We need a three-phase, air-cooled dry-type transformer in a ventilated case: 75 kVA, 60 Hz, 480 V delta in, 208Y/120 V out. It's for contractors fitting out small factories, indoors or against an outside wall, at up to 40 °C. Site supplies vary from 435 to 500 V, and the no-load output must still be set within 2% of 208 V. One electrician, working from the front only, has to be able to connect and set it.

It has to fit in 800 mm wide, 750 deep and 900 high, and weigh no more than 320 kg. It bolts to the four M10 studs of our usual 597 x 406 mm pattern. Supply cables up to 2/0 come up from the floor in 1 1/2 in conduit. Load cables up to 350 kcmil leave on the right in 2 1/2 in conduit. Those cables are only good for 90 °C at the lugs. The law wants 98.6% efficiency at 35% load, and the insulation standard allows a 150 K winding rise. Keep it to 50 dB. Rain and fingers stay out (IP23). It must survive a dead short on the output until the upstream breaker opens, and a 2 g sideways knock on the truck.

Plan on 2,000 a year, at a factory cost under $2,200 each. We're a coil-winding and sheet-metal shop with one small press, and there's no money for large dies.

The designer's answer:

## What the brief turns into

- Current: 75,000 / (√3 × 480) = 90 A in and 208 A out. A delta winding carries 52 A, or 58 A on a 432 V setting.
- Loss: 26,250 W out at 98.6% leaves 373 W at 35% load.
- Freight: core, coils and clamps are about 235 kg, so 2 g is 4,600 N.
- Fault: at an estimated 4.4% impedance, 208 / 0.044 = 4.7 kA. I allow for 5.2 kA.
- Rain: IP23 means spray up to 60° from vertical, and no 12.5 mm ball getting in.

## Where weight, cables and heat go

| Choice | Taken | Rejected, and why |
|---|---|---|
| Core | One three-leg core, 147 kg | Three single-phase cores with 60 mm windows: 252 kg, which takes the product to about 370 kg |
| Conductor | Aluminium | Copper of equal resistance weighs twice as much, at about three times the price per kg |
| Cable space | Below the coils | Beside them, 180 mm of bending room takes a 696 mm case past 800. Above them, the lugs sit in the hot outlet air |
| Voltage setting | One bolted jumper per coil | A three-deck switch costs more, for a setting made once |
| Air outlet | Slots under the eaves | Openings in the upright walls face the spray |

## Core and turns

I take 4 V a turn. Thirty secondary turns give 120 V, and 120 primary turns suit 480 V. Legs of 85 x 120 mm run at 4 / (4.44 × 60 × 0.0102 × 0.96) = 1.53 T, moderate for loss and hum. Taps every 3 turns, from 108 to 126, make seven settings 12 V apart, from 432 to 504 V.

The secondary is sheet, 256 x 0.56 mm (1.45 A/mm²). The primary is 7.1 x 5 mm wire, at 1.63 A/mm² on the lowest tap.

## Coils that breathe, and hold in a fault

Four 9.5 mm ducts at the front and four at the back pass through each coil. Round rods carry their corners. Coil blocks stop 13 mm short of the phase barriers, so air also rises between the coils.

The last two primary layers are shorter than the rest and centred, so on the highest tap the windings don't push each other endways. On the lowest, I estimate 4 kN. Collars, blocks and clamps must take it, and four tie rods draw the clamps onto the coils. The upper clamps have slots for the yoke rod, so they can follow coils 2 mm short or tall. Glass tape ties down the last layer. The coil sides are crowned by 7.6 mm, so they mostly pull instead of bending.

## Lugs at 90 °C from a winding at 180 °C

The lugs sit about 80 mm below the coils, in inlet air. Each secondary finish lead also loops down behind the terminal board, which leaves about 430 mm of bar to cool before the lug. Below the lug bodies there is 180 mm to the pan on the load side and 189 mm on the supply side, for bending cable.

## Air in, rain out

The pan has 126 slots of 50 x 10 mm, 603 cm² in all. The tops of the two covers lean in 35° and have 66 slots each, 632 cm² together. The eave's tip stands 63.5 mm out from the cover, at 731 mm height. Spray at 60° that just clears it drops 37 mm and lands at 694, below the knee at 703 where the slotted part begins. Angles behind the deflector ends guard the 21 mm gaps there.

## Standing the core over the cables

Two Z stands, 180 mm high, lift the core on rubber pads directly above the feet, so its weight doesn't bend the thin pan. Unbraced, with the feet free to rock on rubber, each web would see 2,300 N × 175 mm / 838 mm³ = 480 MPa, twice the yield of S235. A 145 mm high plate welded on edge between the webs makes an H frame, and hardly blocks the air.

## Making the pieces

| Pieces | Material | Process, and what it asks |
|---|---|---|
| Hood, pan, covers, sides | steel DC01, 1.52 and 1.9 mm | Turret punch and brake: one slot size, straight bends, no large die |
| Vent baffles | steel DC01 | Sheared from strip and bent on the small press |
| Feet, stands, brace, clamps, brackets | steel S235, 3.42 and 4.76 mm | Laser, and brake where bent |
| Yokes, legs | grain-oriented steel | Strips cut to length and stacked in stepped joints |
| Windings | aluminium | Each wound in one run, without joints |
| Tube, barrier, collars, tapes | aramid and glass | Wound on the coil |
| Blocks, wedges, pads, spacers, clamp strips | GPO-3 laminate, ordered to class 220 | Sawn from stock sections |
| Phase barriers, terminal board | GPO-3 laminate | Routed; the board is sawn first |
| Duct sticks and rods | pultruded GRP | Sawn to length |
| Yoke sleeves, insulating washers | wound GRP tube | Sawn |
| Leads, neutral bars | aluminium 1350 | Sheared or sawn flat bar, bent where needed |
| H, start and tap terminals | aluminium 6101-T6 | Bar sheared; taps stamped, 42,000 a year |
| Ground bar, core earth strip | copper | Sawn and tapped; cut and bent |
| Mount sleeves | steel S355 | Sawn from tube |
| Rubber mounts, tap pads, label | rubber CR, aramid paper, polyester film | Die-cut |

Bolted contact faces are tinned before the pieces reach a coil, so no plating liquid comes near the windings.

Bought: set-screw lugs, ring lugs, cable, fasteners, tie rods, weld studs and hole plugs. Case screws roll their own threads in drawn collars, which saves loose nuts.

## Order of assembly

1. Wind each coil from its tube outward, with leads and taps welded on as it grows.
2. Stack the lower yoke and legs between the lower clamps and bolt on the welded stands.
3. Lower the coils onto their blocks; add wedges, barriers, spacers and upper blocks.
4. Lace in the upper yoke; fit the upper clamps, earth strip and tie rods.
5. Weld the neutral and fit the board. Dry the coils, retighten, then varnish and bake it all as one.
6. Set it on the pads over pan and feet. Fit lugs and leads, and test.
7. Close it with sides, covers and hood.

## Check against the brief

| Target | Verdict |
|---|---|
| 800 x 750 x 900 mm | Met: 696 over the hood screws, 660, 813 |
| 320 kg | Met on estimate: 265 kg planned, about 283 when the pieces are summed; to be weighed |
| Output within 2%, 435 to 500 V | Met at no load: worst 1.4%, midway between the two lowest taps |
| One electrician, from the front | Met: eight screws free a 7 kg cover; the line and load lugs face forward, the ground lugs face up, and the taps stand out from the coils' fronts |
| M10 studs, 597 x 406 | Met: 14.3 mm holes at 597 x 406 |
| Cables and conduits | Met: knockouts of 50.4 and 76.2 mm, lugs up to 2/0 and 350 kcmil; bending room is 189 mm where NEC 312.6 asks 152, and 180 where it asks 127 |
| 98.6% at 35% load | To be tested. Estimate: 165 W core + 182 W windings at 75 °C gives 98.7% |
| 150 K rise | To be tested; the centre coil is estimated at 140 K. With the rear eave against a wall, the rear outlet has only a 63.5 mm gap: test it so, or put a wall clearance on the label |
| 90 °C at lugs | To be tested; 70 to 77 °C estimated, 87 in still air |
| 50 dB | To be tested; rubber pads, stepped joints and 1.53 T serve it |
| IP23 | To be tested with spray; the slots, 10 mm wide, stop a 12.5 mm ball |
| Short circuit | To be tested on the lowest tap, once blocks and clamps are worked out for the 4 kN |
| 2 g sideways | To be tested; the brace's weld ends are estimated at 215 MPa against 235, too close to count as shown. They and the flanges at the rubber pads must be calculated first |
| $2,200 | Not costed; needs quotes for 2,000 a year before release. Aluminium, jumpers and panels without large dies serve it |

Weak spots still open: no steel braces the outer coils' outer sides, so a fault test must prove the tape and crowned sides; if they fail, side plates must be added between the clamps. The brace welds have little margin, and get gussets unless the full sum clears them. The tapped wire is soft, so tap bolts need two spanners. All three jumpers must be moved alike, and nothing enforces it: the label must demand both, and a reading of all three output voltages before loading.

design.py (build123d, millimetres) builds the pieces and their assembly, and ends with product, the parts list, where each made piece names the folder of its shop programs. Its other words: bodies: what moves as one, the first standing still; joins: how the copies of a body hold; joints: a tree, each at 0 in the pose drawn; order: each copy with the way it comes from, and how far; show: about six seconds of the product at work; stands: false if it is held, hung or bolted down; mounted: what a wall, door or bench holds; yearly: how many are made in a year; spec: the ratings, loads, sizes and flows of such a product; harnesses: wires and cables with their ends, holds and runs, cut to length. Part 1 of 3:

FILE: design.py
"""Ventilated dry-type transformer: three-phase, 75 kVA, 60 Hz, 480 V delta to 208Y/120 V, in a rainproof case."""

from itertools import pairwise
from math import acos, atan2, cos, degrees, hypot, radians, sin, sqrt, tan

from build123d import *


# ---------------------------------------------------------------- rating
KVA, HZ, PRIMARY_VOLTS, VOLTS_A_TURN = 75, 60, 480, 4
PRIMARY_AMPS, SECONDARY_AMPS = 58, 208  # in a winding; the primary on its lowest tap
END_THRUST = 4000  # newtons, estimated, at a fault's peak of 8.7 kA; the impedance is 4.4%
FREIGHT_KNOCK = 4600  # newtons: 2 g on core and coils

# ---------------------------------------------------------------- case
WIDTH, HEIGHT, OVER_EAVES = 686, 813, 660
DEPTH = 533  # over the covers
SHEET = 1.52  # 16 gauge
SHEET_R = SHEET  # inside the bends of hood, sides and pan
BEND = SHEET + SHEET_R
COVER_T, COVER_R = 1.9, 2.5  # 14 gauge, as no flange stiffens a cover
RELIEF = 2  # notch at the end of a bend
SCREW_HOLE, SCREW_PILOT, COLLAR_H = 8, 5.5, 1.5  # an M6 screw rolls three turns of thread into each collar
SLOT_L, SLOT_W = 50, 10  # all vents

EAVE, EAVE_ANGLE = 104, 52
HOOD_FLANGE, HOOD_MITRE_GAP = 23.5, 0.4
HOOD_PLAY = 0.25  # at each end, before the powder
HOOD_TOP_Y = OVER_EAVES / 2 - EAVE * cos(radians(EAVE_ANGLE))
HOOD_SCREW_Y, HOOD_SCREW_DROP = 153, 12.5

FOOT_H, FOOT_W, FOOT_L = 76, 63, 521
FOOT_T, FOOT_R, FOOT_CORNER = 3.42, 4, 2  # 10 gauge
FOOT_X = 267  # back of the web
ANCHOR_X, ANCHOR_Y = 298.5, 203  # 23.5 x 16 in
ANCHOR_HOLE = 14.3
ANCHOR_STUD_L = 27  # what stands above the floor
FOOT_BOLT_Y = 170

SIDE_X = WIDTH / 2 - SHEET - HOOD_PLAY  # outside of a side panel
FRAME_Y = DEPTH / 2 - COVER_T  # the flanges that the covers lie on
SIDE_FLANGE = 22
EAR_Y, EAR_Z = 294, 704
SIDE_SCREW_YS = (-204, 0, 204)
PAN_SCREW_Z = 88.5
SIDE_HOLE, SIDE_HOLE_Y, SIDE_HOLE_Z = 8, 211, 146  # the right panel has it too

COVER_W = 679
COVER_SCREW_X, COVER_SCREW_ZS, COVER_SILL_SCREW_X = 330, (117, 402, 687), 152
COVER_SCREWS = [(s * COVER_SCREW_X, z) for s in (-1, 1) for z in COVER_SCREW_ZS] + [(s * COVER_SILL_SCREW_X, PAN_SCREW_Z) for s in (-1, 1)]
COVER_HOLE_X, COVER_HOLE_Z = -34, 290  # the rear cover has it too
COVER_HOLE = 4  # under the head of its plug
KNEE_Z, KNEE_RELIEF = 703, 3  # where the cover leans in as the rain deflector
DEFLECTOR_W, DEFLECTOR_ANGLE = 637, 35
DEFLECTOR_L = 122  # it ends 8.5 under the hood
VENT_COUNT, VENT_PITCH, VENT_START = 11, 56.5, 23  # VENT_START: from the knee to the middle of the first row
VENT_ROWS, VENT_ROW_PITCH = 6, 17  # 630 cm2 of outlet
BAFFLE_L, BAFFLE_W, BAFFLE_LAP = 130, 25, 20  # an angle behind each end of a deflector
BAFFLE_START, BAFFLE_SETBACK = 2, 9  # from the knee, and from the deflector's outer face
LABEL_W, LABEL_H, LABEL_T, LABEL_R, LABEL_Z = 152, 305, 0.2, 2, 328

PAN_X = SIDE_X - SHEET
PAN_FLANGE, PAN_SILL_W = 25, 636
PAN_Z = FOOT_H + SHEET  # the floor inside
PAN_SLOT_PITCH, PAN_SLOT_COUNT, PAN_SLOT_Y = (25, 58), (18, 7), 30  # 600 cm2 of inlet
KNOCKOUT_H = 1
SUPPLY_KNOCKOUT, SUPPLY_X, SUPPLY_Y = 50.4, 70, -225  # conduit of 1 1/2 in through the pan
LOAD_KNOCKOUT, LOAD_Y, LOAD_Z = 76.2, -195, 150  # conduit of 2 1/2 in, low in the right side and ahead of the stand

# ---------------------------------------------------------------- core and frame
LEG_W, STACK, LEG_PITCH, WINDOW_H = 85, 120, 200, 332  # 1.53 T
LEG_XS = (-LEG_PITCH, 0, LEG_PITCH)
YOKE_L, CORE_H = 2 * LEG_PITCH + LEG_W, WINDOW_H + 2 * LEG_W
LAP_STEPS = (-6, -3, 0, 3, 6)  # how far the strips of a leg run on past the mitre
LAPS = 2 * (LAP_STEPS + LAP_STEPS[::-1])  # to and fro through the stack
PACKET = STACK / len(LAPS)
LAMINATE = 3.18  # 1/8 in glass polyester
CORE_PAD_W, INSULATION_LAP = 45, 3
INSULATION_L = YOKE_L + 2 * INSULATION_LAP

PLATE, PLATE_R, PLATE_CORNER = 4.76, 6, 5  # 3/16 in: clamps, stands and brackets
CLEAR = {6: 6.6, 8: 9, 10: 11, 12: 13.5}  # holes for bolts
PAD_W, PAD_T, PAD_R, MOUNT_Y = 50, 10, 5, 110
BUSH_D, CUSHION_D, CUSHION_T, RUBBER_HOLE = 25, 36, 5, 15.5
SLEEVE_D, SLEEVE_WALL, MOUNT_SQUEEZE = 15, 2, 1  # pad and cushion share the squeeze; it is drawn in the cushion alone
SLEEVE_L = PAD_T + PLATE + CUSHION_T - MOUNT_SQUEEZE
STAND_H, STAND_L, STAND_FLANGE = 180, 300, 63
STAND_TOP_L, STAND_LAND = 222, 25  # the web narrows to the clamps, clear of the X3 lead; its edges are square at the bends
STAND_X, STAND_BOLT_X = 262, 228  # inboard face of the web; bolts of the clamps
BRACE_H, BRACE_T, BRACE_RISE = 145, 3.42, 15  # welded between the middles of the two webs
STRAP_Y, STRAP_RISE = 28, 120  # the ground strap's bolt in the stand's web, ahead of the brace

CLAMP_L, CLAMP_H, CLAMP_FLANGE = 660, LEG_W + LAMINATE, 48
CLAMP_Y = STACK / 2 + LAMINATE  # back of a clamp
CLAMP_GAUGE = 30  # from the back to the holes of the flanges
FLANGE_HOLE_Y = CLAMP_Y + CLAMP_GAUGE
CLAMP_BOLT_X, TIE_ROD_X, TIE_ROD_L = 256, 308, 370
# Each pair of clamps is drawn with 10 kN at each of the yoke's three joints: by the end bolts at 25 N m, and by a sleeved rod through the middle at 18 N m.
YOKE_ROD_D, YOKE_ROD_L, YOKE_HOLE = 8, 165, 11
YOKE_ROD_RISE = 58  # from the window: behind the tip of the centre leg, where the flux is least
YOKE_SLEEVE_D, YOKE_SLEEVE_WALL, YOKE_SLEEVE_L = 10.5, 1, 138
INSULATING_WASHER = (YOKE_HOLE, 24, 3)  # under the front nut, so that the rod closes no turn round the flux
LIFT_HOLE, LIFT_EAR_W, LIFT_HOLE_Z = 25, 60, 80  # upright ears, for shackles up to 3/4 in
LIFT_HOLE_X = (CLAMP_L - LIFT_EAR_W) / 2
LIFT_NOTCH_X, LIFT_NOTCH_Z = 240, 74  # the top flange ends here
EARTH_STRIP_W, EARTH_STRIP_T, EARTH_STRIP_L = 20, 0.46, 35
EARTH_STRIP_X, EARTH_STRIP_Y = -60, PACKET - STACK / 2  # tucked in behind the upper yoke's first packet

STAND_Z = PAN_Z + PAD_T
CLAMP_Z = STAND_Z + STAND_H
WINDOW_Z = CLAMP_Z + CLAMP_H  # top of the lower yoke
YOKE_Z = WINDOW_Z + WINDOW_H  # underside of the upper yoke
YOKE_GAP = 2  # over the upper blocks: the yoke seats on the legs, and the tie rods draw the clamps down to the coils
YOKE_SLOT_L = YOKE_HOLE + 2 * YOKE_GAP  # upright, in the upper clamps: they follow coils that are 2 short or tall
UPPER_CLAMP_Z = YOKE_Z - YOKE_GAP

# ---------------------------------------------------------------- coils
BLOCK_W, BLOCK_H, BLOCK_L = 38.1, 27, 220
COIL_Z, COIL_H = WINDOW_Z + BLOCK_H, WINDOW_H - YOKE_GAP - 2 * BLOCK_H
END_MARGIN = 10  # collars beyond the conductor: 19 of creepage from primary to secondary
WINDING_Z, WINDING_H = COIL_Z + END_MARGIN, COIL_H - 2 * END_MARGIN
WINDING_TOP = WINDING_Z + WINDING_H
SECONDARY_SHEET, PRIMARY_WIRE = (WINDING_H, 0.56), (7.1, 5)  # 570 W a coil at 170 C; the centre one rises about 140 K of the 150 allowed
TURNS = {"secondary": 30, "primary": 126}  # taps 7 to 1 at turns 108, 111 ... 126
TURN_PITCH, TURN_EDGE = 7.5, 0.8  # the wire in its paper
LAST_LAYER_TURNS = 30
OUTER_H = LAST_LAYER_TURNS * TURN_PITCH
OUTER_MARGIN = (COIL_H - OUTER_H) / 2  # the outer primary is shorter, and centred: on tap 1 it has no end thrust
OUTER_Z = COIL_Z + OUTER_MARGIN
BAR_W, BAR_T, BAR_R = 30, 6.35, 10  # secondary leads and neutral, 1.1 A/mm2
DUCT = BAR_T + LAMINATE
WEDGE_W, WEDGE_T, WEDGE_TIP = 60, 6.35, 4  # picked from strips of 5.6 to 7.1 to be tight in each coil; the middle size is drawn
TUBE_PLAY, TUBE_R, TUBE_H = 1, 3, 320
BARRIER_INSET = 1  # the blocks bear on the collars, not on its thin edge or on the corner sticks
BARRIER_H = COIL_H - 2 * BARRIER_INSET
# Round sticks carry the corners of every duct. Those that are thicker than the duct stand further out than the one below,
# so that the ducts widen outward and the coil's sides are crowned by 7.5: in a short circuit they pull rather than bend.
TUBE_STICK_D, CORNER_STICK_D = DUCT, 11.11  # 3/8 and 7/16 in
# From the leg outward: the layer, its build, and the corner sticks if ducts lie under it at front and back.
LAYERS = [
    ("tube", 2, None),
    ("inner secondary", 10, TUBE_STICK_D),  # turns 1 to 15 of the sheet
    ("outer secondary", 10, CORNER_STICK_D),  # turns 16 to 30
    ("barrier", 1.5, CORNER_STICK_D),
    ("inner primary", 11, None),  # turns 1 to 66 of the wire, in two layers
    ("outer primary", 11, CORNER_STICK_D),  # turns 67 to 126, in two more
    ("band", 0.5, None),  # glass tape, half lapped, over all the turns and onto both collars
]
BAND_INSET, BAND_PLAY = 6, 1  # from the coil's ends; round a tap
ANCHOR_TAPE_W, ANCHOR_TAPE_T, ANCHOR_TAPE_XS = 12.7, 0.5, (6, 36)  # two loops lash the wire's end, beyond tap 1


def coil_build():
    """The rounds (x, y, radius) over which each layer lies in one quarter of the coil, from its side to its front: inside and outside."""
    rounds, inside, outside = [(LEG_W / 2 + TUBE_PLAY - TUBE_R, STACK / 2 + WEDGE_T - TUBE_R, TUBE_R)], {}, {}
    for layer, build, stick in LAYERS:
        if stick:
            x, y, r = rounds[-1]
            rounds = [*rounds, (x + sqrt((stick - DUCT) * (2 * r + DUCT)), y + r + DUCT - stick / 2, stick / 2)]
        inside[layer] = rounds
        outside[layer] = rounds = [(x, y, r + build) for x, y, r in rounds]
    return inside, outside


def half_sizes(layers):
    """Half width and half depth of each layer."""
    return {layer: Vector(max(x + r for x, _, r in rounds), max(y + r for _, y, r in rounds)) for layer, rounds in layers.items()}


INNER_ROUNDS, OUTER_ROUNDS = coil_build()
INSIDE, OUTSIDE = half_sizes(INNER_ROUNDS), half_sizes(OUTER_ROUNDS)
COIL_FRONT_Y = -OUTSIDE["outer primary"].Y
STICK_W, STICK_WAIST, STICK_HEAD, STICK_OUT = 8, 4, 2.5, 10  # the dogbone in the middle of a duct
BLOCK_X = 66  # clear of the tube, and within the coil's side: air passes the blocks and rises between coil and phase barrier
SPACER_W, SPACER_Y = 6.35, 40  # upright strips keep that channel open, and brace the coils against each other
SPACER_D = (LEG_PITCH - LAMINATE) / 2 - OUTSIDE["band"].X

TAB_W, TAB_T, TAB_R, TAB_END = 20, 2.66, 7, 10  # tap terminals; TAB_END: from the hole to the tip
TAB_CORNER = 4
TAP_FOOT, TAP_REACH, TAP_RISE = 19, 21, 14  # TAP_REACH: from the tapped turn out to the hole; TAP_RISE: from its middle up to the contact face
TAP_COUNT, TAP_TURNS, TAP_STAGGER = 7, 3, 26
TAP_IN_USE = 3  # 480 V
TAP_PAD_W, TAP_PAD_H, TAP_PAD_T, TAP_PAD_R = 24, 20, 0.76, 2
TAP_LIFT = TAP_PAD_T + PRIMARY_WIRE[1]  # a tapped turn is bent out over its pad, clear of its neighbours
TAP_LIFT_L = TAP_PAD_W + 4 * TAP_LIFT  # with its two ramps
TAP_Y = COIL_FRONT_Y - TAP_LIFT - TAP_REACH
# Taps 1 to 7 on the last layer: across its front, and up from its first turn.
TAPS = [((k % 3 - 1) * TAP_STAGGER, (LAST_LAYER_TURNS - k * TAP_TURNS - 0.5) * TURN_PITCH) for k in range(TAP_COUNT)]
# The start terminal is a straight bar, taped and wound into the primary's front duct over the coil's whole height.
START_W, START_RISE = 25.4, 72  # START_RISE: from the winding up to the hole
START_Y = DUCT / 2 - INSIDE["outer primary"].Y
START_TAPE_T = (DUCT - BAR_T) / 2
START_JOGGLE, START_WIRE_L = (12, 25), 44  # the wire's end rises from the first turn, steps forward and laps 17 on the bar's back
START_NOTCH_W, START_NOTCH_D = 12, 5.5  # its way through the collar

PHASE_BARRIER_Y, PHASE_CORNER = 166, 4  # its front edge
PHASE_EAR_W, PHASE_EAR_LIFT, PHASE_EAR_H = 46, 42, 84  # its front strip stands higher: clear of the bars below, and carrying the long delta lead above
LEAD_HOLE, LEAD_HOLE_Y, LEAD_HOLE_Z = 16, -145, UPPER_CLAMP_Z + 66
PHASE_NOSE_Y, PHASE_NOSE_H = 226, 40  # an arm of it holds the tap jumpers, one on each face
TIE_HOLE, TIE_INSET = 6, 12
DELTA_TIES = [(-PHASE_BARRIER_Y, 590), (-PHASE_BARRIER_Y, 500)]  # y and z, on the barrier's edge
JUMPER_TIE = (-PHASE_NOSE_Y, 545)

# ---------------------------------------------------------------- terminals
LEAD_X, START_LEAD_X = 25, -19  # finish and start leads, from a leg's middle
RUN_Z = COIL_Z - STICK_OUT - BAR_T  # underside of the start leads where they run forward
TERMINAL_Y = -193  # back of the terminals
TERMINALS = ("X1", "X0", "H1", "X2", "H2", "H3", "X3")
TERMINAL_X = {name: LEAD_X - LEG_PITCH + k * LEG_PITCH / 3 for k, name in enumerate(TERMINALS)}
X_TERMINALS, H_TERMINALS = ("X0", "X1", "X2", "X3"), ("H1", "H2", "H3")
H_BAR_T = 4.76
TERMINAL_T = {name: BAR_T if name in X_TERMINALS else H_BAR_T for name in TERMINALS}
# Bending room under the lugs, NEC 312.6: 180 at X, where 350 kcmil from the side needs 127; 189 at H, where 2/0 from the pan needs 152.
BAR_END_Z = 288
LUG_Z, FIXING_Z = BAR_END_Z + 15, BAR_END_Z + 45  # bar end 30, DIN 43673
RING_Z = FIXING_Z + 40  # bolt for the two leads of an H terminal
# Each finish lead loops down into the inlet air behind the board: over 430 of bar it cools from the winding's 180 C to under 80 C at its lug.
LOOP_Z = 215  # its underside
JOGGLE_Z, JOGGLE_ANGLE = COIL_Z - 7, 45  # under the coil it steps forward, past the clamp
LINK_Y, LINK_Z = -130, LOOP_Z - 12 - BAR_W  # back and lower edge of the neutral link, which passes under the loops
LINK_L = 2 * LEG_PITCH + BAR_W
WELD_LAND = 6  # the link shows this much under the end of X0, for the fillet
BOARD_H, BOARD_T, BOARD_Z, BOARD_GROOVE = 38, 12.7, FIXING_Z - 16, 3
GROOVE_PLAY = 1.6  # for leads that are welded into their coils
BOARD_Y = TERMINAL_Y - BOARD_GROOVE + BOARD_T  # back of the board
BRACKET_X, BRACKET_W, BRACKET_TAIL = 292, 50, 16
BOARD_L = 2 * BRACKET_X + BRACKET_W

GROUND_BAR_L, GROUND_BAR_W, GROUND_BAR_T = 180, 31.75, 15.88
GROUND_X, GROUND_Y = -238, -160  # it runs along the left stand, off the vents and clear of the room under the lugs
GROUND_TAPS, GROUND_FIXINGS = (44.45, 0, -44.45), (-76, 76)  # NEMA spacing
GROUND_THREAD, GROUND_STUD_HOLE = 10, 10.5

# ---------------------------------------------------------------- bought parts
# Metric fasteners: pitch; across flats, head and nut heights (ISO 4017, ISO 4032); washers from M10 up (ISO 7089, DIN 127 B).
PITCH = {6: 1, 8: 1.25, 10: 1.5, 12: 1.75}
POINT = 0.6  # the chamfer that leads a thread into its nut
HEXAGON = {6: (10, 4, 5.2), 10: (16, 6.4, 8.4), 12: (18, 7.5, 10.8)}
# The M6 joints carry current: thick washers (DIN 7349) and a conical one (DIN 6796, drawn flat). At 5 N m they bear 4 kN, 31 MPa under a ring's palm.
WASHER = {6: (6.4, 17, 3), 10: (10.5, 20, 2), 12: (13, 24, 2.5)}
SPRING_WASHER = {6: (6.4, 14, 1.5), 10: (10.2, 18.1, 2.2), 12: (12.2, 21.1, 2.5)}
LARGE_WASHER, YOKE_WASHER, ANCHOR_WASHER = (10.5, 30, 2.5), (8.4, 24, 2), (11, 25.4, 2)
LOCK_COLLAR = (7.5, 6.4, 3)  # ISO 7040 M10: lower and upper radius, height
MOUNT_BOLT_L, GROUND_SCREW_L, STRAP_BOLT_L = 40, 20, 25
STUD_D, STUD_L, STUD_FLANGE_D, STUD_FLANGE_H = 8, 30, 9, 1  # ISO 13918 PT
# Under a lug's nut a conical washer (DIN 6796, pressed flat) follows the aluminium as it creeps; thick washers (DIN 7349) spread its force.
CONICAL_WASHER, LUG_WASHER, LUG_BOLT_L = (10.5, 23, 2.5), (10.5, 25, 4), 35
SQUARE_WASHER, FIXING_BOLT_L = (11, 30, 3), 35  # DIN 436: stiffens a terminal at its fixing hole, and its edge stops a lug that slips round
# DIN 6921 and DIN 6923: across flats, height, flange, its edge.
FLANGE_HEAD = {8: (13, 8.1, 18, 1.2), 10: (15, 9.2, 22.3, 1.5)}
FLANGE_NUT = {8: (13, 8, 17.9, 1.2), 10: (15, 10, 21.8, 1.5)}
CASE_SCREW_D, CASE_SCREW_L, CASE_SCREW_PITCH, CASE_SCREW_HEAD = 6, 12, PITCH[6], (10, 5, 12.8, 1.1)  # DIN 7500 D
# Set-screw lugs, each a lug M10: the tang ends LUG_TANG behind the hole, the body starts LUG_NECK before it.
LUG_HOLE, LUG_TANG, LUG_NECK, LUG_FLOOR, LUG_PITCH = 10.5, 12, 16, 3.5, 1.5
LARGE_LUG = dict(wide=28.5, long=29, high=34, tang=6.35, bore=20, screw=20, screw_l=20, key=10, travel=17, barrels=(0,))  # 6 AWG to 350 kcmil
SMALL_LUG = dict(wide=22, long=20, high=24, tang=4.76, bore=12, screw=12, screw_l=14, key=6, travel=11, barrels=(0,))  # 14 AWG to 2/0
LARGE_TWIN_LUG = LARGE_LUG | dict(wide=54.5, barrels=(-13, 13))  # the load's neutral and the bonding jumper
SMALL_TWIN_LUG = SMALL_LUG | dict(wide=38, barrels=(-9, 9))  # two take the earths of supply and load, the bonding jumper and the electrode conductor
# Crimped ring lugs: lug M6 for 16 mm2, lug M10 for 25 mm2; reach: from the hole to the barrel's mouth.
RING_T = 2
LEAD_RING = dict(hole=6.4, palm=12, reach=24, tube=7.5, bore=5.5, barrel=11)
STRAP_RING = dict(hole=10.5, palm=16, reach=28, tube=9, bore=7, barrel=13)
# Push-in plug: its neck is squeezed in the hole, and its barb springs out behind the cover.
PLUG_HEAD_D, PLUG_HEAD_H, PLUG_HEAD_R = 6.5, 1.2, 0.8
PLUG_NECK_D, PLUG_BARB_D, PLUG_TIP_D, PLUG_BARB_L = 4.8, 5.6, 3, 4

UP = (Align.CENTER, Align.CENTER, Align.MIN)
DOWN = (Align.CENTER, Align.CENTER, Align.MAX)
STANDING = (Align.CENTER, Align.MIN)


# ================================================================ sheet-metal features
def bent_section(path, t, r):
    """Section of sheet t thick, bent to the inside radius r. The metal lies to the left of path."""
    points = [Vector(*p) for p in path]
    ways = [(b - a).normalized() for a, b in zip(points, points[1:])]
    lefts = [Vector(-w.Y, w.X) for w in ways]
    across = [p + (a + b) * (t / (1 + a.dot(b))) for p, a, b in zip(points, lefts[:1] + lefts, lefts + lefts[-1:])]
    with BuildSketch(mode=Mode.PRIVATE) as section:
        Polygon(*points, *reversed(across), align=None)
        for k in range(1, len(points) - 1):
            inner, outer = (across[k], points[k]) if ways[k - 1].cross(ways[k]).Z > 0 else (points[k], across[k])
            for corner, radius in ((inner, r), (outer, r + t)):
                fillet(section.vertices().sort_by_distance(corner)[0], radius)
    return section.sketch


def edge_flange(length, height, mitres=(0, 0)):
    """A flange of the case with its bend. The root lies along x, on sheet from z = 0 up; it runs out to +y and turns up.
    mitres: the angles at which its -x and +x ends are cut back."""
    with BuildPart(mode=Mode.PRIVATE) as flange:
        with BuildSketch(Plane.YZ):
            with Locations((0, BEND)):
                Circle(BEND)
                Circle(SHEET_R, mode=Mode.SUBTRACT)
            Rectangle(BEND, BEND, align=Align.MIN, mode=Mode.INTERSECT)
        extrude(amount=length / 2, both=True)
        left, right = ((height - BEND) * tan(radians(m)) for m in mitres)
        with BuildSketch(Plane.XZ.offset(-BEND)):
            Polygon((-length / 2, BEND), (length / 2, BEND), (length / 2 - right, height), (left - length / 2, height), align=None)
        extrude(amount=SHEET)
    return flange.part


def collar():
    """Drawn out of the sheet round a screw's pilot hole."""
    return make_washer(SCREW_PILOT, SCREW_PILOT + SHEET, COLLAR_H)


# ================================================================ case
def make_hood():
    """Origin: the middle of its top face."""
    angle, half = radians(EAVE_ANGLE), WIDTH / 2 - BEND
    drop = EAVE * sin(angle)
    setback = BEND * tan(angle / 2) + HOOD_MITRE_GAP / 2
    eave_flat = EAVE - setback
    top_flange = edge_flange(2 * (HOOD_TOP_Y - setback), HOOD_FLANGE, (EAVE_ANGLE / 2, EAVE_ANGLE / 2))
    eave_flange = edge_flange(eave_flat, HOOD_FLANGE, (EAVE_ANGLE / 2, 0))
    slope = Vector(0, cos(angle), -sin(angle))
    with BuildPart() as ends:
        with Locations(Plane(Vector(half, HOOD_TOP_Y, 0) + slope * (EAVE - eave_flat / 2), x_dir=slope, z_dir=(0, -sin(angle), -cos(angle)))):
            add(eave_flange)
        mirror(about=Plane.XZ)
        with Locations(Plane((half, 0, 0), x_dir=(0, 1, 0), z_dir=(0, 0, -1))):
            add(top_flange)
        mirror(about=Plane.YZ)
    with BuildPart() as hood:
        with BuildSketch(Plane.YZ):
            add(bent_section([(OVER_EAVES / 2, -drop), (HOOD_TOP_Y, 0), (-HOOD_TOP_Y, 0), (-OVER_EAVES / 2, -drop)], SHEET, SHEET_R))
        extrude(amount=half, both=True)
        add(ends.part)
        with BuildSketch(Plane.YZ):
            with Locations(*[(s * HOOD_SCREW_Y, -HOOD_SCREW_DROP) for s in (-1, 1)]):
                Circle(SCREW_HOLE / 2)
        extrude(amount=WIDTH, both=True, mode=Mode.SUBTRACT)
    return hood.part


def side_outline():
    """The flat of a side panel between its bends: x along the case's depth, y up from its lower edge."""
    angle = radians(EAVE_ANGLE)
    top, crest = HEIGHT - BEND - FOOT_H, HOOD_TOP_Y - BEND * tan(angle / 2)
    root, ear = FRAME_Y - BEND, EAR_Z - FOOT_H
    half = [(root, 0), (root, ear), (EAR_Y, ear), (EAR_Y, top - (EAR_Y - crest) * tan(angle)), (crest, top)]
    return half + [(-x, y) for x, y in reversed(half)]


def make_side_panel():
    """Lies on its outer face; origin in the middle of its lower edge."""
    root, flange_l = FRAME_Y - BEND, EAR_Z - FOOT_H - RELIEF
    flange, ring = edge_flange(flange_l, SIDE_FLANGE), collar()
    hood_screws = [(s * HOOD_SCREW_Y, HEIGHT - HOOD_SCREW_DROP - FOOT_H) for s in (-1, 1)]
    cover_screws = [(z - FOOT_H, SIDE_X - COVER_SCREW_X) for z in COVER_SCREW_ZS]
    with BuildPart() as side:
        with BuildSketch():
            Polygon(*side_outline(), align=None)
            with Locations(*[(s * root, flange_l + RELIEF / 2) for s in (-1, 1)]):
                SlotOverall(2 * RELIEF, RELIEF, mode=Mode.SUBTRACT)
            with Locations(*[(y, PAN_SCREW_Z - FOOT_H) for y in SIDE_SCREW_YS]):
                Circle(SCREW_HOLE / 2, mode=Mode.SUBTRACT)
            with Locations(*hood_screws):
                Circle(SCREW_PILOT / 2, mode=Mode.SUBTRACT)
            with Locations((SIDE_HOLE_Y, SIDE_HOLE_Z - FOOT_H)):
                Circle(SIDE_HOLE / 2, mode=Mode.SUBTRACT)
        extrude(amount=SHEET)
        with Locations(*[Location((s * root, flange_l / 2), -90 * s) for s in (-1, 1)]):
            add(flange)
        with BuildSketch(Plane.YZ):
            with Locations(*cover_screws):
                Circle(SCREW_PILOT / 2)
        extrude(amount=FRAME_Y, both=True, mode=Mode.SUBTRACT)
        with Locations(*[(x, y, SHEET) for x, y in hood_screws]):
            add(ring)
        with Locations(*[Plane((s * (FRAME_Y - SHEET), y, z), z_dir=(-s, 0, 0)) for s in (-1, 1) for y, z in cover_screws]):
            add(ring)
    return side.part


def make_entry_panel():
    """The right side: a side panel with the knockout for the load's conduit"""
    side = make_side_panel()
    with BuildPart() as panel:
        add(side)
        with Locations((-LOAD_Y, LOAD_Z - FOOT_H)):
            Cylinder(LOAD_KNOCKOUT / 2, SHEET + KNOCKOUT_H, align=UP)
            Cylinder(LOAD_KNOCKOUT / 2, KNOCKOUT_H, align=UP, mode=Mode.SUBTRACT)
    return panel.part


def make_vent_baffle():
    """Shuts the way round a deflector's end. Its lap lies on z = 0, spot welded to the side"""
    with BuildPart() as baffle:
        with BuildSketch(Plane.XZ):
            add(bent_section([(0, BAFFLE_W), (0, 0), (BAFFLE_LAP, 0)], SHEET, SHEET_R))
        extrude(amount=BAFFLE_L / 2, both=True)
    return baffle.part


def make_cover():
    """Front and rear alike. Origin: the middle of the lower edge of its outer face."""
    knee, lean = KNEE_Z - FOOT_H, radians(DEFLECTOR_ANGLE)
    with BuildPart() as cover:
        with BuildSketch(Plane.YZ):
            add(bent_section([(DEFLECTOR_L * sin(lean), knee + DEFLECTOR_L * cos(lean)), (0, knee), (0, 0)], COVER_T, COVER_R))
        extrude(amount=DEFLECTOR_W / 2, both=True)
        with BuildSketch(Plane.XZ):
            Rectangle(COVER_W, knee - KNEE_RELIEF, align=STANDING)
        extrude(amount=-COVER_T)
        with BuildSketch(Plane.XZ):
            with Locations(*[(x, z - FOOT_H) for x, z in COVER_SCREWS]):
                Circle(SCREW_HOLE / 2)
            with Locations((COVER_HOLE_X, COVER_HOLE_Z - FOOT_H)):
                Circle(COVER_HOLE / 2)
        extrude(amount=-COVER_T, mode=Mode.SUBTRACT)
        with BuildSketch(Plane((0, 0, knee), x_dir=(1, 0, 0), z_dir=(0, -cos(lean), sin(lean)))):
            with Locations((0, VENT_START)), GridLocations(VENT_PITCH, VENT_ROW_PITCH, VENT_COUNT, VENT_ROWS, align=STANDING):
                SlotOverall(SLOT_L, SLOT_W)
        extrude(amount=2 * COVER_T, both=True, mode=Mode.SUBTRACT)
    return cover.part


def make_label():
    """Nameplate and warnings on one adhesive film."""
    with BuildPart() as label:
        with BuildSketch():
            RectangleRounded(LABEL_W, LABEL_H, LABEL_R, align=STANDING)
        extrude(amount=LABEL_T)
    return label.part


def make_bottom_pan():
    """The slotted floor"""
    root_x, root_y, screw_z = PAN_X - BEND, FRAME_Y - BEND, PAN_SCREW_Z - FOOT_H
    sill, end, ring = edge_flange(PAN_SILL_W, PAN_FLANGE), edge_flange(2 * root_y, PAN_FLANGE), collar()
    pilots = [Plane((s * PAN_X, y, screw_z), z_dir=(-s, 0, 0)) for s in (-1, 1) for y in SIDE_SCREW_YS]
    pilots += [Plane((x, s * FRAME_Y, screw_z), z_dir=(0, -s, 0)) for s in (-1, 1) for x in (-COVER_SILL_SCREW_X, COVER_SILL_SCREW_X)]
    with BuildPart() as slot:
        with BuildSketch():
            SlotOverall(SLOT_L, SLOT_W, rotation=90)
        extrude(amount=2 * SHEET, both=True)
    with BuildPart() as pan:
        with BuildSketch():
            Rectangle(2 * root_x, 2 * root_y)
            with GridLocations(PAN_SILL_W + RELIEF, 2 * root_y, 2, 2):
                SlotOverall(2 * RELIEF, RELIEF, rotation=90, mode=Mode.SUBTRACT)
            with GridLocations(2 * ANCHOR_X, 2 * MOUNT_Y, 2, 2):
                Circle(CLEAR[10] / 2, mode=Mode.SUBTRACT)
            with GridLocations(2 * ANCHOR_X, 2 * FOOT_BOLT_Y, 2, 2):
                Circle(CLEAR[8] / 2, mode=Mode.SUBTRACT)
        extrude(amount=SHEET)
        with PolarLocations(root_y, 2, start_angle=90):
            add(sill, rotation=(0, 0, -90))
        with PolarLocations(root_x, 2):
            add(end, rotation=(0, 0, -90))
        with Locations(*pilots):
            Cylinder(SCREW_PILOT / 2, SHEET, align=UP, mode=Mode.SUBTRACT)
            with Locations((0, 0, SHEET)):
                add(ring)
        with Locations((SUPPLY_X, SUPPLY_Y)):
            Cylinder(SUPPLY_KNOCKOUT / 2, SHEET + KNOCKOUT_H, align=UP)
            Cylinder(SUPPLY_KNOCKOUT / 2, KNOCKOUT_H, align=UP, mode=Mode.SUBTRACT)
        with Locations((0, PAN_SLOT_Y)), GridLocations(*PAN_SLOT_PITCH, *PAN_SLOT_COUNT):
            add(slot.part, mode=Mode.SUBTRACT)
    return pan.part


FOOT_PATH = [(FOOT_W, FOOT_H), (0, FOOT_H), (0, 0), (FOOT_W, 0)]


def make_foot():
    """A channel, open to +x. Origin: on the floor, under the back of the web."""
    with BuildPart() as foot:
        with BuildSketch(Plane.XZ):
            add(bent_section(FOOT_PATH, FOOT_T, FOOT_R))
        extrude(amount=FOOT_L / 2, both=True)
        fillet(foot.edges().filter_by(Axis.Z).group_by(Axis.X)[-1], FOOT_CORNER)
        with BuildSketch():
            with Locations((ANCHOR_X - FOOT_X, 0)), GridLocations(0, 2 * ANCHOR_Y, 1, 2):
                Circle(ANCHOR_HOLE / 2)
        extrude(amount=FOOT_T, mode=Mode.SUBTRACT)
        with BuildSketch(Plane.XY.offset(FOOT_H)):
            for y, bolt in ((MOUNT_Y, 10), (FOOT_BOLT_Y, 8)):
                with Locations((ANCHOR_X - FOOT_X, 0)), GridLocations(0, 2 * y, 1, 2):
                    Circle(CLEAR[bolt] / 2)
        extrude(amount=-FOOT_T, mode=Mode.SUBTRACT)
    return foot.part


# ================================================================ core
# Strips 0.23 thick, mitred at 45 degrees and stacked along y. The joints lap in five steps, so that the flux bridges each gap.
def core_stack(strip):
    """strip(lap): the outline of one packet. Tips that would stand out of the core's corners are cropped."""
    with BuildPart() as stack:
        for k, lap in enumerate(LAPS):
            with BuildSketch(Plane.XZ.offset(k * PACKET - STACK / 2)):
                Polygon(*strip(lap), align=None)
                Rectangle(YOKE_L, CORE_H, mode=Mode.INTERSECT)
            extrude(amount=PACKET)
    return stack.part


def outer_leg_strip(lap):
    x, z = LEG_W / 2, WINDOW_H / 2 + lap
    return [(-x, -z), (x, -z - LEG_W), (x, z + LEG_W), (-x, z)]


def centre_leg_strip(lap):
    x, z = LEG_W / 2, WINDOW_H / 2 + lap
    return [(-x, -z), (0, -z - x), (x, -z), (x, z), (0, z + x), (-x, z)]


def yoke_strip(lap):
    x, notch = YOKE_L / 2 - lap, LEG_W / 2 + lap
    return [(LEG_W - x, 0), (-notch, 0), (0, notch), (notch, 0), (x - LEG_W, 0), (x, LEG_W), (-x, LEG_W)]


def make_core_outer_leg():
    return core_stack(outer_leg_strip)


def make_core_centre_leg():
    return core_stack(centre_leg_strip)


def make_core_yoke():
    """Origin: the middle of the face toward the windows, where the notch takes the centre leg."""
    strips = core_stack(yoke_strip)
    with BuildPart() as yoke:
        add(strips)
        with Locations(Plane.XZ * Pos(0, YOKE_ROD_RISE)):
            Hole(YOKE_HOLE / 2)
        # The earth strip only parts two sheets; its room is drawn as a slit, in both yokes
        with Locations((EARTH_STRIP_X, EARTH_STRIP_Y - EARTH_STRIP_T / 2, LEG_W)):
            Box(EARTH_STRIP_W + RELIEF, EARTH_STRIP_T, EARTH_STRIP_L, align=DOWN, mode=Mode.SUBTRACT)
    return yoke.part


# ================================================================ core frame
CLAMP_PATH = [(-CLAMP_FLANGE, 0), (0, 0), (0, CLAMP_H), (-CLAMP_FLANGE, CLAMP_H)]
STAND_PATH = [(-STAND_FLANGE, STAND_H - PLATE), (0, STAND_H - PLATE), (0, 0), (STAND_FLANGE, 0)]
EARTH_STRIP_REACH, EARTH_STRIP_R = FLANGE_HOLE_Y + EARTH_STRIP_Y, 1
EARTH_STRIP_PATH = [(0, -EARTH_STRIP_L), (0, EARTH_STRIP_T), (-EARTH_STRIP_REACH - TAB_END, EARTH_STRIP_T)]


def clamp_channel(lower_holes, upper_holes):
    """A channel, open to -y; origin in the middle of the lower edge of its back. Holes of the flanges: (x, diameter)."""
    with BuildPart() as clamp:
        with BuildSketch(Plane.YZ):
            add(bent_section(CLAMP_PATH, PLATE, PLATE_R))
        extrude(amount=CLAMP_L / 2, both=True)
        fillet(clamp.edges().filter_by(Axis.Z).group_by(Axis.Y)[0], PLATE_CORNER)
        with BuildSketch(Plane.XZ):
            with Locations((0, CLAMP_H / 2)), GridLocations(2 * CLAMP_BOLT_X, 0, 2, 1):
                Circle(CLEAR[12] / 2)
        extrude(amount=PLATE, mode=Mode.SUBTRACT)
        for z, holes in ((0, lower_holes), (CLAMP_H - PLATE, upper_holes)):
            with BuildSketch(Plane.XY.offset(z)):
                for x, d in holes:
                    with Locations((x, -CLAMP_GAUGE)):
                        Circle(d / 2)
            extrude(amount=PLATE, mode=Mode.SUBTRACT)
    return clamp.part


def hole_pair(x, d):
    return [(-x, d), (x, d)]


TIE_ROD_HOLES = hole_pair(TIE_ROD_X, CLEAR[10])


def make_lower_clamp():
    channel = clamp_channel(hole_pair(STAND_BOLT_X, CLEAR[10]) + hole_pair(BRACKET_X, CLEAR[10]), TIE_ROD_HOLES)
    with BuildPart() as clamp:
        add(channel)
        with Locations(Plane.XZ * Pos(0, CLAMP_H - YOKE_ROD_RISE)):
            Hole(YOKE_HOLE / 2)
    return clamp.part


def make_upper_clamp():
    """It slides on the yoke's rod in a slot. Its top flange stops short of the ends, where the web rises as two lifting ears."""
    channel = clamp_channel(TIE_ROD_HOLES, [(EARTH_STRIP_X, CLEAR[6])])
    with BuildPart() as clamp:
        add(channel)
        with BuildSketch(Plane.XZ), Locations((0, YOKE_GAP + YOKE_ROD_RISE)):
            SlotOverall(YOKE_SLOT_L, YOKE_HOLE, rotation=90)
        extrude(amount=PLATE, mode=Mode.SUBTRACT)
        with BuildSketch(Plane.XZ):
            with Locations((0, LIFT_NOTCH_Z)), GridLocations(CLAMP_L, 0, 2, 1):
                RectangleRounded(CLAMP_L - 2 * LIFT_NOTCH_X, CLAMP_H, PLATE / 2, align=STANDING)
        extrude(amount=CLAMP_FLANGE, mode=Mode.SUBTRACT)
        with BuildSketch(Plane.XZ):
            with Locations((0, LIFT_HOLE_Z)), GridLocations(2 * LIFT_HOLE_X, 0, 2, 1):
                Circle(LIFT_EAR_W / 2)
                Rectangle(LIFT_EAR_W, LIFT_EAR_W / 2, align=(Align.CENTER, Align.MAX))
        extrude(amount=PLATE)
        with Locations(*[Plane.XZ * Pos(s * LIFT_HOLE_X, LIFT_HOLE_Z) for s in (-1, 1)]):
            Hole(LIFT_HOLE / 2)
    return clamp.part


def make_stand():
    """A Z section that lifts the core above the wiring space. Origin: under the inboard face of the web."""
    with BuildPart() as stand:
        with BuildSketch(Plane.XZ):
            add(bent_section(STAND_PATH, PLATE, PLATE_R))
        extrude(amount=STAND_L / 2, both=True)
        with BuildSketch(Plane.YZ):
            half = [(STAND_L / 2, 0), (STAND_L / 2, STAND_LAND), (STAND_TOP_L / 2, STAND_H - STAND_LAND), (STAND_TOP_L / 2, STAND_H)]
            Polygon(*half, *[(-y, z) for y, z in reversed(half)], align=None)
        extrude(amount=STAND_FLANGE, both=True, mode=Mode.INTERSECT)
        upright = stand.edges().filter_by(Axis.Z).group_by(Axis.X)
        fillet(upright[0] + upright[-1], PLATE_CORNER)
        with BuildSketch():
            with Locations((ANCHOR_X - STAND_X, 0)), GridLocations(0, 2 * MOUNT_Y, 1, 2):
                Circle(BUSH_D / 2)
            with Locations((STAND_BOLT_X - STAND_X, 0)), GridLocations(0, 2 * FLANGE_HOLE_Y, 1, 2):
                Circle(CLEAR[10] / 2)
        extrude(amount=STAND_H, mode=Mode.SUBTRACT)
        with BuildSketch(Plane.YZ):
            with Locations((STRAP_Y, STRAP_RISE)):
                Circle(CLEAR[10] / 2)
        extrude(amount=PLATE, mode=Mode.SUBTRACT)
    return stand.part


def make_stand_brace():
    """Makes one H frame of the two stands, so that they can't sway. It stands on edge, out of the air's way."""
    with BuildPart() as brace:
        with BuildSketch():
            Rectangle(2 * STAND_X, BRACE_H, align=STANDING)
        extrude(amount=BRACE_T)
    return brace.part


def make_clamp_insulation():
    """Between yoke and clamp; +y points away from the windows."""
    with BuildPart() as strip:
        Box(INSULATION_L, LEG_W, LAMINATE, align=UP)
        with Locations((0, YOKE_ROD_RISE - LEG_W / 2)):
            Hole(YOKE_HOLE / 2)
    return strip.part


def make_yoke_sleeve():
    """Insulates the yoke's rod from the sheets and the clamps."""
    return make_washer(YOKE_SLEEVE_D - 2 * YOKE_SLEEVE_WALL, YOKE_SLEEVE_D, YOKE_SLEEVE_L)


def make_insulating_washer():
    return make_washer(*INSULATING_WASHER)


def make_core_pad():
    with BuildPart() as pad:
        Box(CORE_PAD_W, STACK + 2 * INSULATION_LAP, LAMINATE, align=UP)
    return pad.part


def make_core_earth_strip():
    """The core's only earth: tucked into the dry stack between two sheets that are scraped bright, and nipped by the yoke's rod.
    Origin: on its back, level with the top of the clamp."""
    with BuildPart() as strip:
        with BuildSketch(Plane.YZ):
            add(bent_section(EARTH_STRIP_PATH, EARTH_STRIP_T, EARTH_STRIP_R))
        extrude(amount=EARTH_STRIP_W / 2, both=True)
        fillet(strip.edges().filter_by(Axis.Z).group_by(Axis.Y)[0], TAB_CORNER)
        with Locations((0, -EARTH_STRIP_REACH)):
            Hole(CLEAR[6] / 2)
    return strip.part


def make_vibration_pad():
    with BuildPart() as pad:
        with BuildSketch():
            RectangleRounded(PAD_W, PAD_W, PAD_R)
            Circle(RUBBER_HOLE / 2, mode=Mode.SUBTRACT)
        extrude(amount=PAD_T)
    return pad.part


def make_mount_sleeve():
    """The mount's bolt tightens on it, and its length sets the squeeze of the rubber."""
    return make_washer(SLEEVE_D - 2 * SLEEVE_WALL, SLEEVE_D, SLEEVE_L)


def make_mount_bush():
    """Keeps the stand off the sleeve."""
    return make_washer(SLEEVE_D, BUSH_D, PLATE)


def make_cushion_washer():
    return make_washer(RUBBER_HOLE, CUSHION_D, CUSHION_T)


# ================================================================ coils
def taut_outline(rounds):
    """What a turn encloses that is pulled tight over rounds: an arc on each, and straight from one to the next."""
    leaves = [degrees(atan2(v - y, u - x) - acos((r - s) / hypot(u - x, v - y))) for (x, y, r), (u, v, s) in pairwise(rounds)]
    with BuildSketch(mode=Mode.PRIVATE) as outline:
        with BuildLine():
            arcs = [CenterArc((x, y), r, start, end - start) for (x, y, r), (start, end) in zip(rounds, pairwise([0, *leaves, 90]))]
            for arc, following in pairwise(arcs):
                Line(arc @ 1, following @ 0)
            side, front = arcs[0] @ 0, arcs[-1] @ 1
            mirror(about=Plane.YZ)
            Line(front, (-front.X, front.Y))
            mirror(about=Plane.XZ)
            for x in (-side.X, side.X):
                Line((x, -side.Y), (x, side.Y))
        make_face()
    return outline.sketch


def coil_layer(layer, height):
    """Tight on the layer below along its sides, lifted off it by the sticks at front and back."""
    with BuildPart() as ring:
        with BuildSketch():
            add(taut_outline(OUTER_ROUNDS[layer]))
            add(taut_outline(INNER_ROUNDS[layer]), mode=Mode.SUBTRACT)
        extrude(amount=height)
    return ring.part


def make_coil_tube():
    return coil_layer("tube", TUBE_H)


def make_secondary_winding():
    """One unbroken sheet, wound in one run; the sticks of its middle ducts are laid in after 15 turns."""
    halves = [coil_layer(layer, WINDING_H) for layer in ("inner secondary", "outer secondary")]
    with BuildPart() as winding:
        add(halves)
    return winding.part


def make_winding_barrier():
    return coil_layer("barrier", BARRIER_H)


START_WIRE_YS = (-INSIDE["inner primary"].Y, START_Y + BAR_T / 2 + PRIMARY_WIRE[1])
START_WIRE_PATH = [(START_WIRE_YS[0], 0), *zip(START_WIRE_YS, START_JOGGLE), (START_WIRE_YS[1], START_WIRE_L)]


def anchor_loop(r):
    """Round the last turn and the turn under it, with outer corners of radius r. Origin: on the last turn's upper edge, with z along it."""
    depth = OUTSIDE["outer primary"].Y - INSIDE["outer primary"].Y
    with BuildPart() as loop:
        with BuildSketch() as section, Locations((depth / 2, -TURN_PITCH / 2)):
            Rectangle(depth, TURN_PITCH)
            if r:
                fillet(section.vertices(), r)
            RectangleRounded(depth - 2 * ANCHOR_TAPE_T, TURN_PITCH - 2 * ANCHOR_TAPE_T, TURN_EDGE, mode=Mode.SUBTRACT)
        extrude(amount=ANCHOR_TAPE_W)
    return loop.part


def make_finish_anchor():
    """Glass tape, pulled tight before the wire is cut, so that the last layer keeps its tension."""
    return anchor_loop(TURN_EDGE + ANCHOR_TAPE_T)


def make_primary_winding():
    """One unbroken wire, wound in one run; the sticks of its ducts are laid in after two of its four layers. Its start stands up from the first.
    The last layer shows the turns, seven of them lifted for the taps. They lie level, without their lead, and the anchors' tape lies in grooves"""
    inner, first_z = coil_layer("inner primary", WINDING_H), OUTER_Z - WINDING_Z
    lift_x, groove = TAP_PAD_W / 2, anchor_loop(0)
    start = bent_section(START_WIRE_PATH, PRIMARY_WIRE[1], PRIMARY_WIRE[1])
    with BuildPart() as turn:
        extrude(taut_outline(OUTER_ROUNDS["outer primary"]), amount=TURN_PITCH)
        chamfer(turn.edges().filter_by(Plane.XY), TURN_EDGE)
        extrude(taut_outline(INNER_ROUNDS["outer primary"]), amount=TURN_PITCH, mode=Mode.SUBTRACT)
    with BuildPart() as lift:
        with BuildSketch() as bridge:
            Polygon((-TAP_LIFT_L / 2, 2 * TURN_EDGE), (-lift_x, -TAP_LIFT), (lift_x, -TAP_LIFT), (TAP_LIFT_L / 2, 2 * TURN_EDGE), align=None)
            fillet(bridge.vertices().group_by(Axis.Y)[0], TAP_LIFT)
            Rectangle(TAP_PAD_W, TAP_PAD_T, align=(Align.CENTER, Align.MAX), mode=Mode.SUBTRACT)
        extrude(amount=TURN_PITCH / 2 - TURN_EDGE, both=True)
    with BuildPart() as winding:
        add(inner)
        with BuildSketch(Plane.YZ), Locations((0, WINDING_H)):
            add(start)
        extrude(amount=PRIMARY_WIRE[0] / 2, both=True)
        with Locations(*[(0, 0, first_z + k * TURN_PITCH) for k in range(LAST_LAYER_TURNS)]):
            add(turn.part)
        with Locations(*[(x, COIL_FRONT_Y, first_z + z) for x, z in TAPS]):
            add(lift.part)
        with Locations(*[Plane.YZ * Pos(COIL_FRONT_Y, first_z + OUTER_H, x) for x in ANCHOR_TAPE_XS]):
            add(groove, mode=Mode.SUBTRACT)
    return winding.part


# Collars of aramid strip, wound in at both ends of each winding, carry the thrust of the coil blocks.
def make_inner_secondary_collar():
    return coil_layer("inner secondary", END_MARGIN)


def make_outer_secondary_collar():
    return coil_layer("outer secondary", END_MARGIN)


def make_inner_primary_collar():
    with BuildPart() as ring:
        add(coil_layer("inner primary", END_MARGIN))
        with Locations((0, -INSIDE["inner primary"].Y)):
            Box(START_NOTCH_W, 2 * START_NOTCH_D, END_MARGIN, align=UP, mode=Mode.SUBTRACT)
    return ring.part


def make_outer_primary_collar():
    return coil_layer("outer primary", OUTER_MARGIN)


def make_tap_pad():
    """Lies under a lifted turn, where its paper is stripped for the weld."""
    with BuildPart() as pad:
        with BuildSketch():
            RectangleRounded(TAP_PAD_W, TAP_PAD_H, TAP_PAD_R)
        extrude(amount=TAP_PAD_T)
    return pad.part


def make_coil_band():
    """Ties down every turn of the last layer, and both collars. The tape is parted at each tap, and holds the lifted turn at both its roots."""
    tape = coil_layer("band", COIL_H - 2 * BAND_INSET)
    with BuildPart() as band:
        add(tape)
        with BuildSketch(Plane.XZ), Locations(*[(x, OUTER_MARGIN - BAND_INSET + z) for x, z in TAPS]):
            Rectangle(TAP_PAD_W + BAND_PLAY, TAP_PAD_H + BAND_PLAY)
            Rectangle(TAP_LIFT_L, TURN_PITCH)
        extrude(amount=-TAP_Y, mode=Mode.SUBTRACT)
    return band.part


def dogbone():
    """Section of a duct stick, as deep as the duct."""
    x, y, waist = STICK_W / 2, DUCT / 2, STICK_WAIST / 2
    quarter = [(waist, y - STICK_HEAD - 1), (x, y - STICK_HEAD), (x, y)]
    half = [(u, -v) for u, v in reversed(quarter)] + quarter
    return half + [(-u, -v) for u, v in half]

def make_duct_stick():
    with BuildPart() as stick:
        with BuildSketch():
            Polygon(*dogbone(), align=None)
        extrude(amount=COIL_H + 2 * STICK_OUT)
    return stick.part


def round_stick(d):
    with BuildPart() as stick:
        Cylinder(d / 2, BARRIER_H, align=UP)
    return stick.part


def make_tube_stick():
    """On each corner of the tube, under the first turn."""
    return round_stick(TUBE_STICK_D)


def make_corner_stick():
    """Taped onto each corner of the layer below, over the stick that carries that one."""
    return round_stick(CORNER_STICK_D)


def make_lead_pad():
    """Fills the duct beside a secondary lead."""
    with BuildPart() as pad:
        Box(BAR_W, LAMINATE, COIL_H, align=UP)
    return pad.part


def make_leg_wedge():
    """Driven down between leg and tube; its lower end is bevelled."""
    with BuildPart() as wedge:
        with BuildSketch(Plane.YZ):
            Polygon((-WEDGE_T, WEDGE_TIP), (0, 0), (0, TUBE_H), (-WEDGE_T, TUBE_H), align=None)
        extrude(amount=WEDGE_W / 2, both=True)
    return wedge.part


def make_coil_block():
    with BuildPart() as block:
        Box(BLOCK_W, BLOCK_L, BLOCK_H, align=UP)
    return block.part


def make_phase_spacer():
    """Pushed in between a coil's side and the phase barrier."""
    with BuildPart() as spacer:
        Box(SPACER_D, SPACER_W, OUTER_H, align=UP)
    return spacer.part


def phase_barrier_outline():
    """x along the product's y, y up from the lower yoke."""
    front, back, top = -PHASE_BARRIER_Y, round(-COIL_FRONT_Y), WINDOW_H - 3 * YOKE_GAP
    ear_y, ear_top = front + PHASE_EAR_W, WINDOW_H + PHASE_EAR_H
    nose_y, nose_z = JUMPER_TIE
    low, high = (nose_z - WINDOW_Z + s * PHASE_NOSE_H / 2 for s in (-1, 1))
    return [(front, PHASE_EAR_LIFT), (ear_y, PHASE_EAR_LIFT), (ear_y, 0), (back, 0), (back, top), (ear_y, top), (ear_y, ear_top), (front, ear_top),
            (front, high), (nose_y, high), (nose_y, low), (front, low)]


def make_phase_barrier():
    """Stands between two coils and braces the delta leads and the tap jumpers."""
    with BuildPart() as barrier:
        with BuildSketch() as sheet:
            Polygon(*phase_barrier_outline(), align=None)
            fillet(sheet.vertices(), PHASE_CORNER)
            with Locations((LEAD_HOLE_Y, LEAD_HOLE_Z - WINDOW_Z)):
                Circle(LEAD_HOLE / 2, mode=Mode.SUBTRACT)
            with Locations(*[(y + TIE_INSET, z - WINDOW_Z) for y, z in (*DELTA_TIES, JUMPER_TIE)]):
                Circle(TIE_HOLE / 2, mode=Mode.SUBTRACT)
        extrude(amount=LAMINATE)
    return barrier.part


TAP_PATH = [(0, -TAP_FOOT), (0, 0), (-TAP_REACH - TAB_END, 0)]


def make_tap_terminal():
    """Welded by its foot to a lifted turn of the primary. The turn is soft, so the bolt is tightened between two spanners.
    Origin: at its back, level with its contact face."""
    with BuildPart() as tap:
        with BuildSketch(Plane.YZ):
            add(bent_section(TAP_PATH, TAB_T, TAB_R))
        extrude(amount=TAB_W / 2, both=True)
        fillet(tap.edges().filter_by(Axis.Z).group_by(Axis.Y)[0], TAB_CORNER)
        with Locations((0, -TAP_REACH)):
            Hole(CLEAR[6] / 2)
    return tap.part


def make_start_terminal():
    """The coil grips its tail, so the lap weld of the wire carries current only. Origin: the lower end of its back."""
    with BuildPart() as bar:
        with BuildSketch(Plane.XZ):
            Rectangle(START_W, WINDING_H + START_RISE + TAB_END, align=STANDING)
            with Locations((0, WINDING_H + START_RISE)):
                Circle(CLEAR[6] / 2, mode=Mode.SUBTRACT)
        extrude(amount=BAR_T)
    return bar.part


def make_start_insulation():
    """Aramid and glass tape on the start terminal's tail, as deep as the duct."""
    with BuildPart() as tape:
        with BuildSketch():
            RectangleRounded(START_W + 2 * START_TAPE_T, DUCT, START_TAPE_T)
            Rectangle(START_W, BAR_T, mode=Mode.SUBTRACT)
        extrude(amount=COIL_H + STICK_OUT)
    return tape.part


# ================================================================ bars and terminals
# Each path is (y, z) in the product, along one face of the bar; the piece's origin is the path's first point.
START_LEAD_Y, FINISH_LEAD_Y = BAR_T - INSIDE["inner secondary"].Y, -OUTSIDE["outer secondary"].Y
START_LEAD_PATH = [(LINK_Y + BAR_T, LINK_Z), (LINK_Y + BAR_T, RUN_Z), (START_LEAD_Y, RUN_Z), (START_LEAD_Y, WINDING_TOP)]
ARCH_Z = BOARD_Z + BOARD_H + BAR_R  # all X terminals arch over the board
NEUTRAL_Y, LOOP_BACK_Y, LOOP_FRONT_Y = LINK_Y - 2 * BAR_T, LINK_Y + BAR_T, LINK_Y - 2 * BAR_R - BAR_T
NEUTRAL_PATH = [(TERMINAL_Y, BAR_END_Z), (TERMINAL_Y, ARCH_Z), (NEUTRAL_Y, ARCH_Z), (NEUTRAL_Y, LINK_Z + WELD_LAND)]
LOOP_TURN = Vector(LINK_Y - BAR_R, LOOP_Z + BAR_T + BAR_R)  # a half turn about this point joins the two paths of a finish lead
FINISH_LEAD_PATH = [*NEUTRAL_PATH[:2], (LOOP_FRONT_Y, ARCH_Z), (LOOP_FRONT_Y, LOOP_TURN.Y)]
JOGGLE = FINISH_LEAD_Y - LOOP_BACK_Y
JOGGLE_FOOT_Z = JOGGLE_Z - JOGGLE / tan(radians(JOGGLE_ANGLE))
FINISH_RISER_PATH = [(LOOP_BACK_Y, LOOP_TURN.Y), (LOOP_BACK_Y, JOGGLE_FOOT_Z), (FINISH_LEAD_Y, JOGGLE_Z), (FINISH_LEAD_Y, WINDING_TOP)]
H_TERMINAL_PATH = [(TERMINAL_Y, BAR_END_Z), (TERMINAL_Y, RING_Z + TAB_END)]
BAR_END_HOLES = [(LUG_Z, CLEAR[10]), (FIXING_Z, CLEAR[10])]
H_TERMINAL_HOLES = BAR_END_HOLES + [(RING_Z, CLEAR[6])]


def bent_bar(path, holes=(), t=BAR_T):
    """holes: (z, diameter) in the first leg."""
    y0, z0 = path[0]
    with BuildPart() as bar:
        with BuildSketch(Plane.YZ):
            add(bent_section([(y - y0, z - z0) for y, z in path], t, BAR_R))
        extrude(amount=BAR_W / 2, both=True)
        for z, d in holes:
            with BuildSketch(Plane.XZ), Locations((0, z - z0)):
                Circle(d / 2)
            extrude(amount=t, mode=Mode.SUBTRACT)
    return bar.part
